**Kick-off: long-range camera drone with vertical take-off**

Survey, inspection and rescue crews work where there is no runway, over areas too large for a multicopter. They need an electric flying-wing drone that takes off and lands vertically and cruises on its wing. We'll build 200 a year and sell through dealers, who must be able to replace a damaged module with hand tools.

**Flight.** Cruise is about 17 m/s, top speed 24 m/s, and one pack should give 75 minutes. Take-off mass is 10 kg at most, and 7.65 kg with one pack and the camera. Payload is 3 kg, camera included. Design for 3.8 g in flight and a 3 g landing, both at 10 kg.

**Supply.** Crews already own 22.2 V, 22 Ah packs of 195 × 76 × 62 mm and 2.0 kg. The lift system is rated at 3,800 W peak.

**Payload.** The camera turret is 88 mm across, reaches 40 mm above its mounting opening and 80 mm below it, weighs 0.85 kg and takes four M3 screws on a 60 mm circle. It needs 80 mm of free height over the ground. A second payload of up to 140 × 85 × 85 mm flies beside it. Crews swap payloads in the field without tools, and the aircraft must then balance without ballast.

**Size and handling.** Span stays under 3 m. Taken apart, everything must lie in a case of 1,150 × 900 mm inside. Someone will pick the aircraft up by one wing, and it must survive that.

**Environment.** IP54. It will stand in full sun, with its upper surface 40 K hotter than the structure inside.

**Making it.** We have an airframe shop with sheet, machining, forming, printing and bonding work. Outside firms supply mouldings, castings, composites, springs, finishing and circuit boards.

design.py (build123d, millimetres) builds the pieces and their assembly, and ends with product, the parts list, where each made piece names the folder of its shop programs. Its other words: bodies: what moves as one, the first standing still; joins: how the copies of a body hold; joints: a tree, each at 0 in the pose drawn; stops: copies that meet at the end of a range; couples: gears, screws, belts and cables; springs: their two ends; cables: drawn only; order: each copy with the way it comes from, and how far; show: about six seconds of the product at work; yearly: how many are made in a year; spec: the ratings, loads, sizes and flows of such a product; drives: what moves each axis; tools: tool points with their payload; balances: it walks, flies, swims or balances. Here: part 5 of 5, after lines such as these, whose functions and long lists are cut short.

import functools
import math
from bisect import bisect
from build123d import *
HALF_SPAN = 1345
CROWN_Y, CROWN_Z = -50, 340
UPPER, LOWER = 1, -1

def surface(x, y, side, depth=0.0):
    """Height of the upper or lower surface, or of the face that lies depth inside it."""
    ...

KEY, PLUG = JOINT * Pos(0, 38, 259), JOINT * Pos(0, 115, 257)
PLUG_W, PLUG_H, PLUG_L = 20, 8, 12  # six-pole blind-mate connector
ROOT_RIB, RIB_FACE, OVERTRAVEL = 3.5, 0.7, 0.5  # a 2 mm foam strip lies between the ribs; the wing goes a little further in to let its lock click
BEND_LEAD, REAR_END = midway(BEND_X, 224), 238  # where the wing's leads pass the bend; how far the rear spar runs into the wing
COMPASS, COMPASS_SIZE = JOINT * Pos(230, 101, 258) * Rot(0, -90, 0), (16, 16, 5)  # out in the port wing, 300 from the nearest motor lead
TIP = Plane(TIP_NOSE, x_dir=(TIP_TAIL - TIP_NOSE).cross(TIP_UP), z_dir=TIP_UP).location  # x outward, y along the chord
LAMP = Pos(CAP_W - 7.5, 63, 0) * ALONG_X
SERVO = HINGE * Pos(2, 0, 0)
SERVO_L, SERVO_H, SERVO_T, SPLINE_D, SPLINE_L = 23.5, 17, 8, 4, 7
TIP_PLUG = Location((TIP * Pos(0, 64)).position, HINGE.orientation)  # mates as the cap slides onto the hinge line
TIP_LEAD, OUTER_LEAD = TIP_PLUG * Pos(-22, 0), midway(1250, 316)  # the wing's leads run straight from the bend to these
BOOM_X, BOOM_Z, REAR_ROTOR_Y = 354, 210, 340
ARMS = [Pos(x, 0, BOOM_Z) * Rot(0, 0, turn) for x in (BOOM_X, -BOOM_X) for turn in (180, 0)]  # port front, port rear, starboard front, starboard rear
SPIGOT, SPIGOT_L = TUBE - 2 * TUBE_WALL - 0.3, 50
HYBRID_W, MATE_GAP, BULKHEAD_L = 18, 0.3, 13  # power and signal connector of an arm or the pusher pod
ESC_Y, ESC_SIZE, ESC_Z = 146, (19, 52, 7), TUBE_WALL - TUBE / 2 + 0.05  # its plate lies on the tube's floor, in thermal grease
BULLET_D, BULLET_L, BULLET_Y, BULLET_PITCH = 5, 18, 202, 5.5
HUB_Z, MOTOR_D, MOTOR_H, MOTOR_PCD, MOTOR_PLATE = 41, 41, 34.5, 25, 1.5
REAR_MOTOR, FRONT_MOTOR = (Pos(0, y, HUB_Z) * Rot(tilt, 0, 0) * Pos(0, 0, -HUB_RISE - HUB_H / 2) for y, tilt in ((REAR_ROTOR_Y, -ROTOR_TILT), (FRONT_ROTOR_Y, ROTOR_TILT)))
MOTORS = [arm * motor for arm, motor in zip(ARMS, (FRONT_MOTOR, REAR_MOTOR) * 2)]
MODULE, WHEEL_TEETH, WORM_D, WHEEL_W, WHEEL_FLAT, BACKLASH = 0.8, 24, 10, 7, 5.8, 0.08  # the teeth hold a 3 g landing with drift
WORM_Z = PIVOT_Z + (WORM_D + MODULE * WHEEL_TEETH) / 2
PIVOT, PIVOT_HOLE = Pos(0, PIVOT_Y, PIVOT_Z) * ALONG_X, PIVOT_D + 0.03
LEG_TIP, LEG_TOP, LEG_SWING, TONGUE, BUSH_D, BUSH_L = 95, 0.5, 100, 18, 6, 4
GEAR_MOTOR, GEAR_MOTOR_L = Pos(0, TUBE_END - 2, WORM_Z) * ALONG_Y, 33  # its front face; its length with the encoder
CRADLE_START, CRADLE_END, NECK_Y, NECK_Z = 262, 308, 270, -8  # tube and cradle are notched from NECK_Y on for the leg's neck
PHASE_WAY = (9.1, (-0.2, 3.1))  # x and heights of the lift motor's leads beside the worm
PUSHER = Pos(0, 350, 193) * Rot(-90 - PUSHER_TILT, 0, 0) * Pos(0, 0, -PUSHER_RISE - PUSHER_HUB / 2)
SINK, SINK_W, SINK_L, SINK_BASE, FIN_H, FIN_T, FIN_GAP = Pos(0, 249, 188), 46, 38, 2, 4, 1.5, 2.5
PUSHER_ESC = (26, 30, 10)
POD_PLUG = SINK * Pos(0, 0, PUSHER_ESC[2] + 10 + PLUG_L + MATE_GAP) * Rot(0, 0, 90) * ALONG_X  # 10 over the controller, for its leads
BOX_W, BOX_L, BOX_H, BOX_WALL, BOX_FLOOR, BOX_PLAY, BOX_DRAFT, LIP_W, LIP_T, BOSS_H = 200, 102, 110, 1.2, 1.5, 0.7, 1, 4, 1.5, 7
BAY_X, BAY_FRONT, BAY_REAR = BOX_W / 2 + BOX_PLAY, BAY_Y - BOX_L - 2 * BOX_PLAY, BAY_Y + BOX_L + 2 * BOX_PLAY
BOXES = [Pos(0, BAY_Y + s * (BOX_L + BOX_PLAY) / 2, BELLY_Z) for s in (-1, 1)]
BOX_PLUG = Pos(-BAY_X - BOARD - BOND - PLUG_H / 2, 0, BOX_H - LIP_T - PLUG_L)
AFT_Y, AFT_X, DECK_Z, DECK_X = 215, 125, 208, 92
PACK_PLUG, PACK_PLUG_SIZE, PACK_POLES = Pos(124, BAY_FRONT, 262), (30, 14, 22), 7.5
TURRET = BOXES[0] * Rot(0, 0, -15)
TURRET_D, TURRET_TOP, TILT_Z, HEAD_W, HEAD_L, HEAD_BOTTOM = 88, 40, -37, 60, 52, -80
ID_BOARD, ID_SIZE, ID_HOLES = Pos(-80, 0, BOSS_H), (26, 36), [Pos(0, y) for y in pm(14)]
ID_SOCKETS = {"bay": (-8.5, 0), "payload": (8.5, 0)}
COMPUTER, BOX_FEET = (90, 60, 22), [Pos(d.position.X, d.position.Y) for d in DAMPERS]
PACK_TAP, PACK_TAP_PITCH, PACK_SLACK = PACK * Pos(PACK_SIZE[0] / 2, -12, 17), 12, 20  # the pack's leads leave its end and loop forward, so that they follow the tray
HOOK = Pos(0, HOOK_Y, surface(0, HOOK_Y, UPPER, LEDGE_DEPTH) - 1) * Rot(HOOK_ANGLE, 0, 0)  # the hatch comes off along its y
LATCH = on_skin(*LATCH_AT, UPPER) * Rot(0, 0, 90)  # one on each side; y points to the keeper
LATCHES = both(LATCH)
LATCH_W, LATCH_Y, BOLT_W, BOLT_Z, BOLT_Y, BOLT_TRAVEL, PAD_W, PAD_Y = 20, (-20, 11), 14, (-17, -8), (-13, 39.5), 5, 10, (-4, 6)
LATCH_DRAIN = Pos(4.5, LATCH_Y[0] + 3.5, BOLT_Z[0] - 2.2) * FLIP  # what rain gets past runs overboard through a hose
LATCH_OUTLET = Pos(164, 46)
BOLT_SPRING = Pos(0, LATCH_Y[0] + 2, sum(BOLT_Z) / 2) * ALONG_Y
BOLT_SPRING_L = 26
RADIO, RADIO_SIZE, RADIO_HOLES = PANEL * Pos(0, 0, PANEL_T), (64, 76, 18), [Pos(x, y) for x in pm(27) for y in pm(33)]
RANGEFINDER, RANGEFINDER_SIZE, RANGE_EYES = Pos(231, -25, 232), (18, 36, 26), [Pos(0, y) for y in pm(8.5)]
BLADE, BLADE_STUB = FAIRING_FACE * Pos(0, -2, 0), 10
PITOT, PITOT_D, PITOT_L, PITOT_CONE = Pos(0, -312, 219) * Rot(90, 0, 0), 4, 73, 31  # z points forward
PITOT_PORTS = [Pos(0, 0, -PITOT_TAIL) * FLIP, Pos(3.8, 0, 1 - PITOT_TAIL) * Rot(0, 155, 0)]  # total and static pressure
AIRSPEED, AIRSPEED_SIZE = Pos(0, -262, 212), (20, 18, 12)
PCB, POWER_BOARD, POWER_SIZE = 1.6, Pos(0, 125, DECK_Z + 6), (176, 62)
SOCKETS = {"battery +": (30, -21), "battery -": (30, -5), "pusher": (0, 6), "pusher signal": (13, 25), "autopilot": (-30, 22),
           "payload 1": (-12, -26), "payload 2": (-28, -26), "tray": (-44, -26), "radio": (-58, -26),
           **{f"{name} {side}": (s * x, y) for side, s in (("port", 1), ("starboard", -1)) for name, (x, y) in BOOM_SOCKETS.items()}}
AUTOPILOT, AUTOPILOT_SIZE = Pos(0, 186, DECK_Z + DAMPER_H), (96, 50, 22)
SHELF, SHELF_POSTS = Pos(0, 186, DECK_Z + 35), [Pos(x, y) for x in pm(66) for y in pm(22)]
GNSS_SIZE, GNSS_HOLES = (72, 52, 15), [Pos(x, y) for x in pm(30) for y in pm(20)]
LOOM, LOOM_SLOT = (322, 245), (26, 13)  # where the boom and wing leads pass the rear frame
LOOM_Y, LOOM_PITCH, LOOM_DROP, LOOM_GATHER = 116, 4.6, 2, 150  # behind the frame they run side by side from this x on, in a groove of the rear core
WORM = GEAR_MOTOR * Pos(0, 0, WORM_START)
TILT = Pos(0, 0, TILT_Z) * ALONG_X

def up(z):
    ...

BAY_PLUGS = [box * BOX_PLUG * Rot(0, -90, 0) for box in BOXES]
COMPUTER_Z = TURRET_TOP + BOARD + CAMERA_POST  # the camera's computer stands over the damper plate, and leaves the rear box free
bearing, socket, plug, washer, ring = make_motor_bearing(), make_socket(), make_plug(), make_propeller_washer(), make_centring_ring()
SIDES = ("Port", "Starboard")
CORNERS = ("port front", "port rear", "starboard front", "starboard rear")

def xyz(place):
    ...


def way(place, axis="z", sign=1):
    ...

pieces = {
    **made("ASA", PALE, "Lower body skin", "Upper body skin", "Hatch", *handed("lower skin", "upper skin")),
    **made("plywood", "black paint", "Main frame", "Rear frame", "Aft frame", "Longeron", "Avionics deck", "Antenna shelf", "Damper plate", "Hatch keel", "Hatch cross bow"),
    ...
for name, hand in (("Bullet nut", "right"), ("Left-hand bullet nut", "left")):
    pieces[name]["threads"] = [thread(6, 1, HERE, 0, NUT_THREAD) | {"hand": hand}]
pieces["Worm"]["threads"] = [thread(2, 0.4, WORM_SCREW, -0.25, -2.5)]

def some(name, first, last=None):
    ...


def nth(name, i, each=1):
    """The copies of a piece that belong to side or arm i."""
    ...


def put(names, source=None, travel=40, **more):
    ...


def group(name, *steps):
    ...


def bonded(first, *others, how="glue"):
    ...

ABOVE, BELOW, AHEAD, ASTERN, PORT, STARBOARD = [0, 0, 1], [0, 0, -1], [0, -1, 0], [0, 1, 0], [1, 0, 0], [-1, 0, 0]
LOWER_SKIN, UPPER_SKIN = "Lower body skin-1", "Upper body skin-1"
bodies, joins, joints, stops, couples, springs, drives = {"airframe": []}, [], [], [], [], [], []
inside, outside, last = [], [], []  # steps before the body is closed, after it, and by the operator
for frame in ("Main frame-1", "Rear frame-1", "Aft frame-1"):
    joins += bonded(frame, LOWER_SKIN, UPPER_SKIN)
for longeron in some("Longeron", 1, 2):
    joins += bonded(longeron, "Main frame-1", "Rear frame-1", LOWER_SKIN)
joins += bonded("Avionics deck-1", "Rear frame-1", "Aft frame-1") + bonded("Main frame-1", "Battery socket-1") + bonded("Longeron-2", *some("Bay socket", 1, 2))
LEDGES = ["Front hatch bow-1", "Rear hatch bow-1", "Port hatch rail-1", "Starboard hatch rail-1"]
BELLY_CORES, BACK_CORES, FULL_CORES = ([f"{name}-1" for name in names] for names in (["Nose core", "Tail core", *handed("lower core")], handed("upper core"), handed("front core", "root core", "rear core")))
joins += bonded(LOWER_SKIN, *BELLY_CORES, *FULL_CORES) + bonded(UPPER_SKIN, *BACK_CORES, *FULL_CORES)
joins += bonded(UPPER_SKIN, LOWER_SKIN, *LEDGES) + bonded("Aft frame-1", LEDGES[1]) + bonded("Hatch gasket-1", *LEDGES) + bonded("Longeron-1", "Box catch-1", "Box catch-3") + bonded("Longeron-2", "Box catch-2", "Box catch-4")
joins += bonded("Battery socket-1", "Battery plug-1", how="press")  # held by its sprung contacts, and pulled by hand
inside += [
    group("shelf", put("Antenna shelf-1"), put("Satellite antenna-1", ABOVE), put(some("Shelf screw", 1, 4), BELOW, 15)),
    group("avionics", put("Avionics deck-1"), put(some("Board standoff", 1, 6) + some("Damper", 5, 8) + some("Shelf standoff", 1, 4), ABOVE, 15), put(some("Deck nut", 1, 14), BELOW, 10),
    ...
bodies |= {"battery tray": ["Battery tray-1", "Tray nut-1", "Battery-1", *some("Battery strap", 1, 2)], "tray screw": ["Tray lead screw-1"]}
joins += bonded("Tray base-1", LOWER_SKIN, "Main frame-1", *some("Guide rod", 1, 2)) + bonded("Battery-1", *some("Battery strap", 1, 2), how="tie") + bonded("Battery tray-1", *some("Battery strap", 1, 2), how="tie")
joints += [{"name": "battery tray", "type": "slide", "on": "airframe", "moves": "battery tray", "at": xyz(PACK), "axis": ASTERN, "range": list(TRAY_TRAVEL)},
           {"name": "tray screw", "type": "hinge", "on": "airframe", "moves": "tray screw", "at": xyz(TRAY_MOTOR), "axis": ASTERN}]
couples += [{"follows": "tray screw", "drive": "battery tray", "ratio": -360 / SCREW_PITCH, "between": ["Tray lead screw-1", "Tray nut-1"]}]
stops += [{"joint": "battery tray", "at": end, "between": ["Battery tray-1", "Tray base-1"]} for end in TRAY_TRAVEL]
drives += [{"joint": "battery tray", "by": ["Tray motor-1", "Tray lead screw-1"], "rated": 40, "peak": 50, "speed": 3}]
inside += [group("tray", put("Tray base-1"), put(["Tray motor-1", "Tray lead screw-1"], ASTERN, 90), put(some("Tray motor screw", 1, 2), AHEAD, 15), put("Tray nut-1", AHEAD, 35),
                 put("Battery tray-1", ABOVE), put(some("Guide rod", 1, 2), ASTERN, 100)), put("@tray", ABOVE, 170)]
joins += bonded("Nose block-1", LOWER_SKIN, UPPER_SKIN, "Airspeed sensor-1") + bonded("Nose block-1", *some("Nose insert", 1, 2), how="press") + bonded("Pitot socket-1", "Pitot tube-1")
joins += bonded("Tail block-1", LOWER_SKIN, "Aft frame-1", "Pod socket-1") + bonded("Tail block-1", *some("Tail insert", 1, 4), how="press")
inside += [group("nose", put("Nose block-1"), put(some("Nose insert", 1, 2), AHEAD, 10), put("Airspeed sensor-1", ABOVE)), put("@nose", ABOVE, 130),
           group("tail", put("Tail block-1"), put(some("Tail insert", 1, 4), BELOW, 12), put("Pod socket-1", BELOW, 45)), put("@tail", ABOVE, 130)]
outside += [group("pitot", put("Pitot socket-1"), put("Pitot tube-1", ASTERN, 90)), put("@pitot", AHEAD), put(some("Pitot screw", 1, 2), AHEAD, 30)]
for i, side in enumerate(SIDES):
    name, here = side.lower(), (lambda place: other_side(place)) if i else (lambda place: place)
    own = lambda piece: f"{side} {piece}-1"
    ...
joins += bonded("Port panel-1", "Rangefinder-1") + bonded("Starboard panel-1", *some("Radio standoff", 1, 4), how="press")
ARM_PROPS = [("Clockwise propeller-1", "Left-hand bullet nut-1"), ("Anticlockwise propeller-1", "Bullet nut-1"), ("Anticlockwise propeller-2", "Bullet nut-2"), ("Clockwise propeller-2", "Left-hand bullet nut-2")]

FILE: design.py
for i, (name, arm, motor, (prop, bullet)) in enumerate(zip(CORNERS, ARMS, MOTORS, ARM_PROPS)):
    one = lambda piece: f"{piece}-{i + 1}"
    end, out, back, top, across = ("Front", "Rear")[i % 2], way(arm, "y"), way(arm, "y", -1), way(motor), way(arm, "x")
    housing, bushes, worm_bushes, kind = f"{end} pod-{i // 2 + 1}", nth("Leg bush", i, 2), nth("Worm bush", i, 2), "Lift motor" if i in (1, 2) else "Left-hand motor"
    stator = [*nth(f"{kind} base", i // 2), *nth(f"{kind} winding", i // 2), *nth(f"{kind} bearing", i // 2, 2)]
    rotor = [*nth(f"{kind} bell", i // 2), *nth(f"{kind} adapter", i // 2)]
    bodies |= {f"{name} rotor": [*rotor, prop, one("Centring ring"), one("Propeller washer"), bullet], f"{name} leg": [one("Leg"), one("Worm wheel"), one("Drive pin"), *bushes],
               f"{name} worm": [one("Worm"), one("Worm set screw"), one("Leg motor shaft")]}
    joins += bonded(one("Arm bulkhead"), one("Arm plug"), one("Coding pin")) + bonded(one("Arm bulkhead"), one("Bulkhead insert"), how="press") + bonded(one("Leg"), *bushes, one("Drive pin"), how="press")
    joins += bonded(one("Leg cradle"), one("Lift controller")) + bonded(one("Leg cradle"), *worm_bushes, *nth("Pod insert", i, 2), how="press")  # tube and pod shut the pins in
    joints += [{"name": f"{name} rotor", "type": "hinge", "on": "airframe", "moves": f"{name} rotor", "at": xyz(motor), "axis": top},
               {"name": f"{name} leg", "type": "hinge", "on": "airframe", "moves": f"{name} leg", "at": xyz(arm * PIVOT), "axis": across, "range": [0, LEG_SWING], "lifted": True},
               {"name": f"{name} leg drive", "type": "hinge", "on": "airframe", "moves": f"{name} worm", "at": xyz(arm * WORM), "axis": out, "range": [0, LEG_SWING * WHEEL_TEETH], "lifted": True}]
    couples += [{"follows": f"{name} leg", "drive": f"{name} leg drive", "ratio": 1 / WHEEL_TEETH, "between": [one("Worm wheel"), one("Worm")]}]
    stops += [{"joint": f"{name} leg", "at": LEG_SWING, "between": [one("Leg"), housing]}]
    drives += [{"joint": f"{name} rotor", "by": [stator[1], rotor[0]], "rated": 0.45, "peak": 0.65, "speed": 11500 * 6},
               {"joint": f"{name} leg drive", "by": [one("Leg motor"), one("Leg motor shaft")], "rated": 0.04, "peak": 0.045, "speed": 1200}]
    # The arm's end is wired on the bench and slides into the tube in one; its supply leads reach through to the plug. The arm is screwed on with its leg lowered
    outside += [group(f"{name} leg", put(one("Leg")), put(bushes[0], way(arm, "x", -1), 10), put(bushes[1], across, 10), put(one("Worm wheel"), ABOVE, 25), put(one("Drive pin"), across, 25)),
                group(f"{name} pod", put(housing), put(one("Motor plate"), top), put(stator + rotor, top), put(nth("Lift motor screw", i, 4), way(motor, "z", -1), 15),
                      put(one("Centring ring"), top, 20), put(prop, top, 20), put(one("Propeller washer"), top, 15), put(bullet, top, 15)),
                group(f"{name} end", put(one("Leg cradle")), put(nth("Pod insert", i, 2), ABOVE, 10), *(put(n, path=[[0, 5 * e[1], 0], [0, 0, 20]]) for n, e in zip(worm_bushes, (out, back))),
                      put(one("Worm"), ABOVE, 20), put([one("Leg motor"), one("Leg motor shaft")], back, 70), put(one("Leg motor pin"), across, 25), put(one("Worm set screw"), ABOVE, 15),
                      put(one("Lift controller"), BELOW), put(nth("Phase connector", i, 3), BELOW), put(f"@{name} leg", BELOW), put(one("Leg pin"), across, 30), put(f"@{name} pod", out, 60)),
                group(f"{name} bulkhead", put(one("Arm bulkhead")), put(one("Bulkhead insert"), ABOVE, 10), put([one("Arm plug"), one("Coding pin")], back, 20)),
                group(f"{name} arm", put(one("Arm tube")), put(f"@{name} end", out, 200), put(nth("Pod screw", i, 2), ABOVE, 12), put(f"@{name} bulkhead", back, 70), put(one("Bulkhead screw"), ABOVE, 10)),
                put(f"@{name} arm", out, SPIGOT_L + 5), put(nth(f"{end} arm screw", i // 2, 2), BELOW, 55, aside={copy: [0, 0, -100] for copy in bodies[f"{name} leg"]})]

# Pusher
aft, pusher_stator = way(PUSHER), ["Pusher motor base-1", "Pusher motor winding-1", *some("Pusher motor bearing", 1, 2)]
pusher_rotor = ["Pusher motor bell-1", "Pusher motor adapter-1"]
bodies["pusher"] = [*pusher_rotor, "Pusher propeller-1", "Centring ring-5", "Propeller washer-5", "Pusher nut-1"]
joins += bonded("Pusher pod-1", "Pod plug-1", "Heat sink-1") + bonded("Pusher controller-1", "Heat sink-1") + bonded("Pusher pod-1", *some("Plate insert", 1, 2), how="press")
joints += [{"name": "pusher", "type": "hinge", "on": "airframe", "moves": "pusher", "at": xyz(PUSHER), "axis": aft}]
drives += [{"joint": "pusher", "by": ["Pusher motor winding-1", "Pusher motor bell-1"], "rated": 0.7, "peak": 1.0, "speed": 7000 * 6}]
outside += [group("pusher motor", put(pusher_stator + pusher_rotor), put("Pusher plate-1", way(PUSHER, "z", -1)), put(some("Pusher motor screw", 1, 4), way(PUSHER, "z", -1), 12)),
            group("pusher pod", put("Pusher pod-1"), put(some("Plate insert", 1, 2), aft, 10), put("@pusher motor", way(PUSHER, "y", -1), 60), put(some("Plate screw", 1, 2), aft, 15),
                  put("Pusher controller-1", BELOW), put("Heat sink-1", BELOW), put("Pod plug-1", ABOVE),
                  put("Centring ring-5", aft, 25), put("Pusher propeller-1", aft, 25), put("Propeller washer-5", aft, 15), put("Pusher nut-1", aft, 15)),
            put("@pusher pod", path=[[0, 0, -30], [0, 60, 0]]), put(some("Front sink screw", 1, 2) + some("Rear sink screw", 1, 2), BELOW, 30)]

# Payload boxes, battery and hatch
bodies |= {"camera yoke": ["Turret yoke-1"], "camera head": ["Turret head-1", "Turret optics-1"],
           "hatch": ["Hatch-1", "Hatch core-1", "Hatch tongue-1", "Port keeper-1", "Starboard keeper-1", "Hatch cross bow-1", *some("Hatch keel", 1, 2)], "port latch": ["Latch bolt-1"], "starboard latch": ["Latch bolt-2"]}
joints += [{"name": "camera pan", "type": "hinge", "on": "airframe", "moves": "camera yoke", "at": xyz(TURRET), "axis": ABOVE, "range": [-180, 180]},
           {"name": "camera tilt", "type": "hinge", "on": "camera yoke", "moves": "camera head", "at": xyz(TURRET * TILT), "axis": way(TURRET * TILT), "range": [-45, 80]},
           {"name": "hatch", "type": "slide", "on": "airframe", "moves": "hatch", "at": xyz(Pos(0, CROWN_Y, CROWN_Z)), "axis": way(HOOK, "y"), "range": [0, 300], "comes_out": True,
            "after": {"port latch": BOLT_TRAVEL, "starboard latch": BOLT_TRAVEL}, "holds_by": ["Latch bolt-1", "Port keeper-1"]}]
drives += [{"joint": "camera pan", "by": ["Turret base-1", "Turret yoke-1"], "rated": 0.1, "peak": 0.2, "speed": 120},
           {"joint": "camera tilt", "by": ["Turret yoke-1", "Turret head-1"], "rated": 0.08, "peak": 0.16, "speed": 120}]
for keel in some("Hatch keel", 1, 2):
    joins += bonded(keel, "Hatch-1", "Hatch cross bow-1", "Hatch tongue-1")
joins += bonded("Hatch-1", "Hatch core-1", "Hatch cross bow-1", "Hatch tongue-1") + bonded("Turret base-1", "Turret boot-1")
closing = [put(UPPER_SKIN), *(put(ledge, BELOW, 120) for ledge in LEDGES), put("Hatch gasket-1", ABOVE, 100)]
for i, (side, latch) in enumerate(zip(SIDES, LATCHES)):
    name, bolt, housing, spring = f"{side.lower()} latch", f"Latch bolt-{i + 1}", f"{side} latch housing-1", f"Latch spring-{i + 1}"
    joins += bonded(housing, UPPER_SKIN, f"{side} hatch rail-1") + bonded(f"{side} keeper-1", "Hatch-1", "Hatch cross bow-1")
    joints += [{"name": name, "type": "slide", "on": "airframe", "moves": name, "at": xyz(latch), "axis": way(latch, "y", -1), "range": [0, BOLT_TRAVEL]}]
    stops += [{"joint": name, "at": 0, "between": [bolt, UPPER_SKIN]}, {"joint": name, "at": BOLT_TRAVEL, "between": [bolt, housing]}]
    springs += [{"copy": spring, "from": ["airframe", xyz(latch * BOLT_SPRING)], "to": [name, xyz(latch * BOLT_SPRING * up(BOLT_SPRING_L))]}]
    closing += [group(name, put(housing), put(spring, way(latch, "y"), 55), put(bolt, way(latch, "y"), 45)), put(f"@{name}", way(latch, "z", -1), 25)]
for i, (end, box) in enumerate(zip(("Front", "Rear"), ("Camera box-1", "Payload box-1"))):
    joins += bonded(box, *nth("Box catch", i, 2), how="snap") + bonded(box, f"Box plug-{i + 1}", f"Box seal-{i + 1}") + bonded(box, *nth("Box insert", i, 6), how="press")
    load = [] if i else [
        put(some("Camera standoff", 1, 4), ABOVE, 115), put(some("Damper", 1, 4), ABOVE, 90), put("@camera", ABOVE, 200),
        put(some("Camera standoff", 5, 8), ABOVE, 80), put("Camera computer-1", ABOVE, 60), put(some("Computer screw", 1, 4), ABOVE, 55)]
    last += [group("camera", put(["Turret base-1", "Turret yoke-1", "Turret head-1", "Turret optics-1"]), put("Turret boot-1", ABOVE, 50), put("Damper plate-1", ABOVE), put(some("Camera screw", 1, 4), ABOVE, 12))] * (1 - i)
    last += [group(f"{end.lower()} box", put(box), put(f"Box seal-{i + 1}", BELOW, 15), put(f"Box plug-{i + 1}", STARBOARD, 15), put(nth("Box insert", i, 6), ABOVE, 115), put(f"Payload board-{i + 1}", ABOVE, 115),
                   put(nth("Payload board screw", i, 2), ABOVE, 115), *load), put(f"@{end.lower()} box", ABOVE, 260)]
last += [put("Battery-1", ABOVE, 150), put(some("Battery strap", 1, 2), in_place="wound"), put("Battery plug-1", path=[[0, -12, 0], [-20, 0, 12], [0, 0, 90]]),
         group("hatch", put("Hatch-1"), put("Hatch core-1", BELOW, 90), put(["Port keeper-1", "Starboard keeper-1", *some("Hatch keel", 1, 2)], BELOW, 80), put(["Hatch cross bow-1", "Hatch tongue-1"], BELOW, 80)),
         put("@hatch", way(HOOK, "y"), 100, aside={f"Latch bolt-{i + 1}": [BOLT_TRAVEL * c for c in way(latch, "y", -1)] for i, latch in enumerate(LATCHES)})]
inside += [put(FULL_CORES, ABOVE, 100), group("top", *closing, put(BACK_CORES, BELOW, 100)), put("@top", ABOVE, 130)]

# Supply and drivers. Unplugging the pack cuts every drive; the autopilot disarms the controllers through their signal leads.
#   22.2 V  pack, through the QS8-S and the power board's shunt: 88 A in hover at 10 kg, 129 A in transition, 213 A peak
#           four lift controllers (43 A peak of 45) and the pusher controller (41 A peak of 50): an XT60 pair and a signal lead each, through the
#           blind-mate plug of their module; three phases to each motor. The pack has its own protection, and each converter a 3 A fuse.
#           The pusher's controller reads its motor's index sensor, and parks the blades level before the legs come down
#   12 V    two step-down converters on the power board, 3 A each: turret 1.3 A and camera computer 0.7 A through the front bay plug; radio 1 A;
#           an H-bridge for each leg motor, which limits it to 0.13 A of its 0.4 A at stall, and one for the tray motor, 0.1 A of 0.4 A.
#           The autopilot counts all five encoders, stops each drive at its end, and so knows that every leg is down
#   6 V     step-down converter, 3 A: elevon servos 0.5 A each and tip lamps, through the wing and tip plugs; the compass, whose CAN pair has the port plug's spare poles
#   5 V     step-down converter, 3 A: autopilot 2 A, which feeds and reads the satellite antenna, rangefinder and airspeed sensor; encoders; the current monitor
#   Data    Ethernet runs from the turret straight to the camera computer, whose two links leave by the front bay plug: one for a second payload at the rear plug,
#           the other bridged at the rear socket's tails, on poles that a payload leaves free, and on to the autopilot
RED, SLEEVE, GREY = "red rubber", "black rubber", "grey rubber"
POWER_WIRE, PACK_WIRE, SIGNAL_WIRE, DATA_WIRE, CORE = 3.2, 5.5, 1.8, 2.4, 1.3  # 14, 8 and 24 AWG silicone; signal, data and wing leads have several cores, drawn as one
BEND = 3.8  # radius, in diameters


def lead(d, finish, *corners, side=1, on="airframe"):
    """A cable along straight runs between corners, with its bends rounded; side = -1 lays it to starboard."""
    points = [c.position if isinstance(c, Location) else Vector(c) for c in corners]
    points = [Vector(side * p.X, p.Y, p.Z) for p in points]
    ways = [(b - a).normalized() for a, b in zip(points, points[1:])]
    reach = [0, *(BEND * d * math.tan(math.radians(u.get_angle(v)) / 2) for u, v in zip(ways, ways[1:])), 0]
    through = []
    for a, b, u, leave, arrive in zip(points, points[1:], ways, reach, reach[1:]):
        spare = (b - a).length - leave - arrive
        stations = [a + u * leave, b - u * arrive] if spare > 1 else [a + (b - a) * (leave / (leave + arrive))]
        through += [[on, xyz(Pos(p)), [round(c, 4) for c in u]] for p in stations]
    return {"d": d, "finish": finish, "through": through}


def twin(*corners, side=1, on="airframe", start=(1, 1, 0), part=(0, 2.5, 0)):
    """A red and a black core side by side; they part toward the two terminals of their load."""
    points = [c.position if isinstance(c, Location) else Vector(c) for c in corners]
    shifts = [Vector(start), *[Vector(0.7, 0.7, 0.7)] * (len(points) - 2), Vector(part)]
    return [lead(CORE, finish, *(p + shift * s for p, shift in zip(points, shifts)), side=side, on=on) for s, finish in ((1, RED), (-1, SLEEVE))]


def riser(name, height, shift=0.0):
    """From a socket on the power board straight up."""
    x, y, z = (POWER_BOARD * Pos(*SOCKETS[name], PCB)).position
    return (x + shift, y, z), (x + shift, y, height)


def boom_loom(name, column, row, y):
    """From the power board out behind the rear frame, through its slot and round to the boom rib's arch."""
    x, run, z = LOOM[0] + LOOM_PITCH * column, LOOM_Y + LOOM_PITCH * column, LOOM[1] + 3 * row
    foot, head = riser(f"{name} port", z - LOOM_DROP, -3.4 * row)
    return foot, head, (LOOM_GATHER, run, z - LOOM_DROP), (x, run, z - LOOM_DROP), (x, y, z)


PHASES, PHASE_PITCH = [(-1, RED), (0, SLEEVE), (1, "yellow rubber")], 3.4
PILOT_X, PILOT_Y, PILOT_Z = AUTOPILOT_SIZE[0] / 2, AUTOPILOT.position.Y, AUTOPILOT.position.Z + 12
cables = []
for side, name in ((1, "port"), (-1, "starboard")):
    for s, end, motor in ((-1, "front", FRONT_MOTOR), (1, "rear", REAR_MOTOR)):
        def down_the_pylon(socket, column, row, y, z, pin):
            x = BOOM_X + 4.2 * row
            return *boom_loom(socket, column, row, s * y), (x, s * y, LOOM[1] + 3 * row), (x, s * y, BOOM_Z + z), (BOOM_X + pin * row, s * (SPIGOT_L - PLUG_L), BOOM_Z + z)

        def along_the_arm(pin, z, *corners):
            plug = SPIGOT_L + MATE_GAP + PLUG_L
            return [(BOOM_X + u, s * v, BOOM_Z + w) for u, v, w in ((pin, plug, z), (pin, plug + 10, z), *corners)]
        power, thin, plate, encoder = (s - 1) / 2, (3 * s - 1) / 2, ESC_Z + ESC_SIZE[2] / 2, GEAR_MOTOR.position.Y - GEAR_MOTOR_L
        for row, finish in ((-1, RED), (1, SLEEVE)):
            cables += [lead(POWER_WIRE, finish, *down_the_pylon(end, power, row, 5, 0, 5.5), side=side),
                       lead(POWER_WIRE, finish, *along_the_arm(5.5 * row, 0, (7 * row, 96, plate), (7 * row, ESC_Y, plate)), side=side)]
        cables += [lead(SIGNAL_WIRE, GREY, *down_the_pylon(f"{end} arm", thin, -1, 11, 2, 2), side=side),
                   lead(SIGNAL_WIRE, GREY, *along_the_arm(-2, -2, (-9, 92, -3), (-9, 132, -3), (-4, ESC_Y, plate)), side=side),
                   lead(SIGNAL_WIRE, GREY, *along_the_arm(-2, 2, (-7, 92, 2), (-7, 215, 2), (-3, 232, 0), (-3, encoder, 0)), side=side),
                   *twin(*down_the_pylon(f"{end} arm", thin, 1, 11, 2, 2), side=side, part=(1.2, 0, 1.2)),
                   *twin(*along_the_arm(2, 2, (7, 92, 2), (7, 215, 2), (0, 232, WORM_Z), (0, encoder, WORM_Z)), side=side, start=(1.2, 0, 1.2), part=(3, 0, 0))]
        for (k, finish), hand, z, turn in zip(PHASES, (-1, 1, 1), (PHASE_WAY[1][0], *PHASE_WAY[1]), (32, 32, 55)):
            x, lane, foot = BULLET_PITCH * k, hand * PHASE_WAY[0], motor * Rot(0, 0, hand * turn) * Pos(0, 1 - MOTOR_D / 2, 2.5)
            run = [(x, BULLET_Y + BULLET_L, plate), (x, BULLET_Y + BULLET_L + 4, plate), (lane, 238 - 3 * k, plate + 1), (lane, 256, z), (lane, CRADLE_END + 3, z), (foot * Pos(0, -5)).position, foot.position]
            for corners in ([(x, ESC_Y + ESC_SIZE[1], plate), (x, BULLET_Y, plate)], run):
                cables.append(lead(POWER_WIRE, finish, *((BOOM_X + s * u, s * y, BOOM_Z + w) for u, y, w in corners), side=side))
    cables.append(lead(POWER_WIRE, GREY, *boom_loom("wing", 2, 1, 19), (372, 19, 251), PLUG * Pos(-60, 0), PLUG * Pos(-PLUG_L, 0), side=side))
    drain = LATCH * LATCH_DRAIN * up(5)
    cables.append(lead(4, "clear", drain, drain * up(6), LATCH_OUTLET * up(surface(*tuple(LATCH_OUTLET.position)[:2], LOWER) + 1), side=side))
    if side == 1:
        cables.append(lead(SIGNAL_WIRE, GREY, *(PLUG * Pos(x, -6.5, z) for x, z in ((OVERTRAVEL + PLUG_L, 0), (195, 2))), COMPASS * up(15), COMPASS * up(COMPASS_SIZE[2]), on="port wing"))
    for d, shift in ((DATA_WIRE, 3), (SIGNAL_WIRE, -3)):
        cables.append(lead(d, SLEEVE, PLUG * Pos(OVERTRAVEL + PLUG_L, shift), *(p + (0, shift, 0) for p in (BEND_LEAD, OUTER_LEAD)), TIP_LEAD * Pos(0, shift), TIP_PLUG * Pos(-PLUG_L, shift), side=side, on=f"{name} wing"))
    cables += [lead(CORE, finish, TIP_PLUG * Pos(MATE_GAP + PLUG_L, y, z), TIP_PLUG * Pos(17, y, z), TIP * Pos(x, 86, z), SERVO * Pos(x - 2, SERVO_T / 2 - SERVO_L, z), side=side, on=f"{name} wing")
               for finish, x, y, z in ((RED, 15, 5, 3.3), (SLEEVE, 15, 5, -3.3), (GREY, 12, 8, 3.3))]
    cables += twin(TIP_PLUG * Pos(MATE_GAP + PLUG_L, -3), TIP * LAMP * up(-4), side=side, on=f"{name} wing", start=(0, 1.4, 0), part=(0, 1.4, 0))

for s, pole, finish in ((-1, "battery +", RED), (1, "battery -", SLEEVE)):
    x, y, z = (PACK_PLUG * Pos(PACK_POLES * s, 0)).position
    tap = (PACK_TAP * Pos(0, -s * PACK_TAP_PITCH / 2)).position
    foot, head = riser(pole, z - 4)
    tail = lead(PACK_WIRE, finish, tap, (x + 2, tap.Y, tap.Z), (x, tap.Y - PACK_SLACK, z), (x, y - PACK_PLUG_SIZE[2] - 6, z), on="battery tray")
    tail["through"][-1][0] = "airframe"  # its plug stays in the main frame
    cables += [tail, lead(PACK_WIRE, finish, (x, y + 6, z), (x, y + 40, z), (x - 1, BAY_REAR - 30, z - 4), (x - 1, head[1], z - 4), head, foot)]

OVER_PILOT = AUTOPILOT.position.Z + AUTOPILOT_SIZE[2] + 2.5
for d, finish, name, shift, x in ((POWER_WIRE, RED, "pusher", -3.6, -5.5), (POWER_WIRE, SLEEVE, "pusher", 3.6, 5.5), (SIGNAL_WIRE, GREY, "pusher signal", 0, 0)):
    _, y, z = POD_PLUG.position
    cables += [lead(d, finish, *riser(name, OVER_PILOT, shift), (x, AFT_Y - 15, OVER_PILOT), (x, AFT_Y + 1, OVER_PILOT), (x, y - 17, z + PLUG_L - 3), (x, y - PLUG_H / 2, z + PLUG_L - 3)),
               lead(d, finish, (x, y, SINK.position.Z + PUSHER_ESC[2]), (x, y, z - MATE_GAP - PLUG_L))]
for d, (k, finish) in [*((POWER_WIRE, phase) for phase in PHASES), (SIGNAL_WIRE, (1.8, GREY))]:  # the phases and the index sensor's lead
    x, y, z = PHASE_PITCH * k, SINK.position.Y + PUSHER_ESC[1] / 2, SINK.position.Z + 6
    cables.append(lead(d, finish, (x, y, z), (x, y + 7, z), PUSHER * Pos(x, -15, -12), PUSHER * Pos(x, -15, 0)))

for i, (box, socket) in enumerate(zip(BOXES, BAY_PLUGS)):
    (x, y, z), lane = (socket * Pos(-PLUG_L, 0)).position, (-117 + 4 * i, 226 + 4 * i)
    foot, head = riser(f"payload {i + 1}", 254 - 5 * i)
    bay, payload = (ID_BOARD * Pos(*ID_SOCKETS[name], PCB) for name in ("bay", "payload"))
    loop, plug_x, load = BOX_H + 12, BOX_PLUG.position.X, Pos(2 - TURRET_D / 2, 0, 26)
    for run in ([(x, y, z), (x, y, lane[1]), (lane[0], y + 20, lane[1]), (lane[0], head[1], head[2] - 8), (-85, head[1], head[2]), head, foot],
                [box * BOX_PLUG * up(PLUG_L), box * Pos(plug_x, 0, loop), box * Pos(bay.position.X, 0, loop), box * bay],
                *[[box * payload, box * Pos(payload.position.X, 0, load.position.Z), box * load]] * (1 - i)):
        cables += [*twin(*run), lead(SIGNAL_WIRE, GREY, *(Vector(getattr(p, "position", p)) + (0, 5, 0) for p in run))]
    if i == 0:  # the camera's computer, over the turret
        top, inlet = COMPUTER_Z + COMPUTER[2] - 3, COMPUTER_Z + 14
        cables += [lead(DATA_WIRE, "blue rubber", *(box * Pos(0, -5, w) for w in (TURRET_TOP, COMPUTER_Z))),
                   lead(DATA_WIRE, "blue rubber", *(box * Pos(u, -5, w) for u, w in ((0, top), (0, loop), (plug_x, loop), (plug_x, BOX_H - LIP_T)))),
                   *twin(*(box * Pos(u, -8, w) for u, w in ((payload.position.X, BOSS_H + PCB), (payload.position.X, inlet), (-COMPUTER[0] / 2, inlet))))]

BAY_DATA = [socket * Pos(-PLUG_L, -5) for socket in BAY_PLUGS]
RADIO_X, RADIO_Y, RADIO_Z = RADIO.position.X - RADIO_SIZE[0] / 2, RADIO.position.Y, RADIO.position.Z + 11
STUB = BLADE * Pos(-2.5, 0, BLADE_STUB - 2)
TO_BLADE = [(335, -58, 252), (362, -58, 251), (400, -62, 243.5), STUB]
TO_TRAY = [*riser("tray", 233), (-121, 99, 226), (-121, -95, 222), (-114, -126, 214), (-96, -126.5, 187), (-6, -126.5, 187)]
cables += [
    lead(DATA_WIRE, "blue rubber", BAY_DATA[0], BAY_DATA[0] * Pos(-14, 0), (-114, -40, 240), (-114, 18, 240), BAY_DATA[1] * Pos(-14, 0, -1.6), BAY_DATA[1] * up(-1.6)),
    lead(DATA_WIRE, "blue rubber", BAY_DATA[1] * up(1.6), BAY_DATA[1] * Pos(-16, 0, 1.6), (-112, 70, 238), (-112, 130, 238), (-90, PILOT_Y, PILOT_Z + 5), (-PILOT_X, PILOT_Y, PILOT_Z + 5)),
    lead(4, GREY, *riser("autopilot", PILOT_Z + 4), (SOCKETS["autopilot"][0], PILOT_Y - AUTOPILOT_SIZE[1] / 2, PILOT_Z + 4)),
    *twin(*TO_TRAY, part=(0, 0, 3)), lead(SIGNAL_WIRE, GREY, *(Vector(p) + (0, -3, 0) for p in TO_TRAY)),
    *twin(*riser("radio", 229), (-135, 99, 231), (-165, 99, 240), (-165, 72, 240), (-200, RADIO_Y + 22, RADIO_Z), (-RADIO_X, RADIO_Y + 22, RADIO_Z)),
    lead(DATA_WIRE, GREY, (PILOT_X, PILOT_Y + 8, PILOT_Z), (104, PILOT_Y + 2, PILOT_Z), (130, 140, 222), (130, 50, 222), (150, RADIO_Y + 8, RADIO_Z - 6), (RADIO_X, RADIO_Y + 8, RADIO_Z), side=-1),
    lead(SIGNAL_WIRE, GREY, (PILOT_X, PILOT_Y - 6, PILOT_Z), (100, PILOT_Y - 6, PILOT_Z), (126, 138, 219), (126, -125, 219), (108, -250, 228), (60, -262, 220), AIRSPEED * Pos(AIRSPEED_SIZE[0] / 2, 0, 6), side=-1),
    lead(SIGNAL_WIRE, GREY, (PILOT_X, PILOT_Y - 10, PILOT_Z), (98, PILOT_Y - 10, PILOT_Z), (122, 136, 222), (122, -25, 222), (175, -25, 246), RANGEFINDER * Pos(-RANGEFINDER_SIZE[0] / 2, 0, 18)),
    lead(SIGNAL_WIRE, GREY, (PILOT_X, PILOT_Y - 4, PILOT_Z), (102, PILOT_Y - 4, PILOT_Z), (128, 138, 222), (128, 10, 222), (185, 10, 244), (300, 14, 253), (372, 14, 253),
         PLUG * Pos(-60, -5), PLUG * Pos(-PLUG_L, -5)),  # the compass's CAN pair
    lead(DATA_WIRE, SLEEVE, *(SHELF * Pos(x, 6, z) for x, z in ((GNSS_SIZE[0] / 2, 8), (82, 8), (82, -12), (PILOT_X, -12)))),
    lead(SIGNAL_WIRE, SLEEVE, (RADIO_X + RADIO_SIZE[0], RADIO_Y - 22, RADIO_Z), (308, RADIO_Y - 22, RADIO_Z), *TO_BLADE, side=-1),
    lead(SIGNAL_WIRE, SLEEVE, (-RADIO_X, RADIO_Y - 22, RADIO_Z), (-172, RADIO_Y - 22, RADIO_Z), (-172, -126, 258), (-140, -126, 272), (140, -126, 272), (172, -126, 258), (172, -58, 255), *TO_BLADE),
    *(lead(3, "clear", PITOT * port, PITOT * port * up(5), *(AIRSPEED * Pos(x, -AIRSPEED_SIZE[1] / 2 - y, 7) for y in (5, 0))) for port, x in zip(PITOT_PORTS, (0, 6)))]  # total and static pressure

SPINS = {f"{name} rotor": turn for name, turn in zip(CORNERS, (-1, 1, 1, -1))}


def flying(turns, pusher, **more):
    return {**{rotor: sign * 360 * turns for rotor, sign in SPINS.items()}, "pusher": -360 * pusher, **{joint.replace("_", " "): value for joint, value in more.items()}}


def legs(angle):
    return {f"{name} leg drive": angle * WHEEL_TEETH for name in CORNERS}


product = {
    "name": "Flying-wing VTOL camera drone",
    "yearly": 200,
    "balances": True,
    "pieces": pieces, "bodies": bodies, "joins": joins, "joints": joints, "stops": stops, "couples": couples, "springs": springs, "drives": drives, "cables": cables,
    "tools": [{"on": "Payload box-1", "at": xyz(BOXES[1] * up(BOX_H / 2)), "payload_kg": 2}],  # 3 kg in all, with the turret
    "order": inside + outside + last,
    "show": [{"move": flying(2, 0.25, battery_tray=-20) | legs(LEG_SWING), "seconds": 1.5, "steady": True},
             {"move": flying(5, 1, battery_tray=-8, camera_tilt=35) | legs(0), "seconds": 1.5, "steady": True},
             {"move": flying(6, 4, port_elevon=22, starboard_elevon=-22, camera_pan=100, camera_tilt=70), "seconds": 1.2, "steady": True},
             {"move": flying(7, 7, port_elevon=-22, starboard_elevon=22, camera_pan=-90, camera_tilt=20), "seconds": 1.2, "steady": True},
             {"move": flying(9, 8.25, port_elevon=0, starboard_elevon=0, camera_pan=0, camera_tilt=0, battery_tray=0), "seconds": 1, "steady": True},
             {"move": flying(11, 8.25) | legs(LEG_SWING), "seconds": 1.2, "steady": True}],
    # Hatch, wing joints, belly panels, payload boxes and turret are sealed; the latches, the wing locks and the bay drain overboard
    "spec": {"size": [2 * HALF_SPAN, None, None], "grams": 4800 + 2000 + 850, "volts": 22.2, "watts": 3800, "ip": 54},  # bare aircraft, one pack, the turret
}
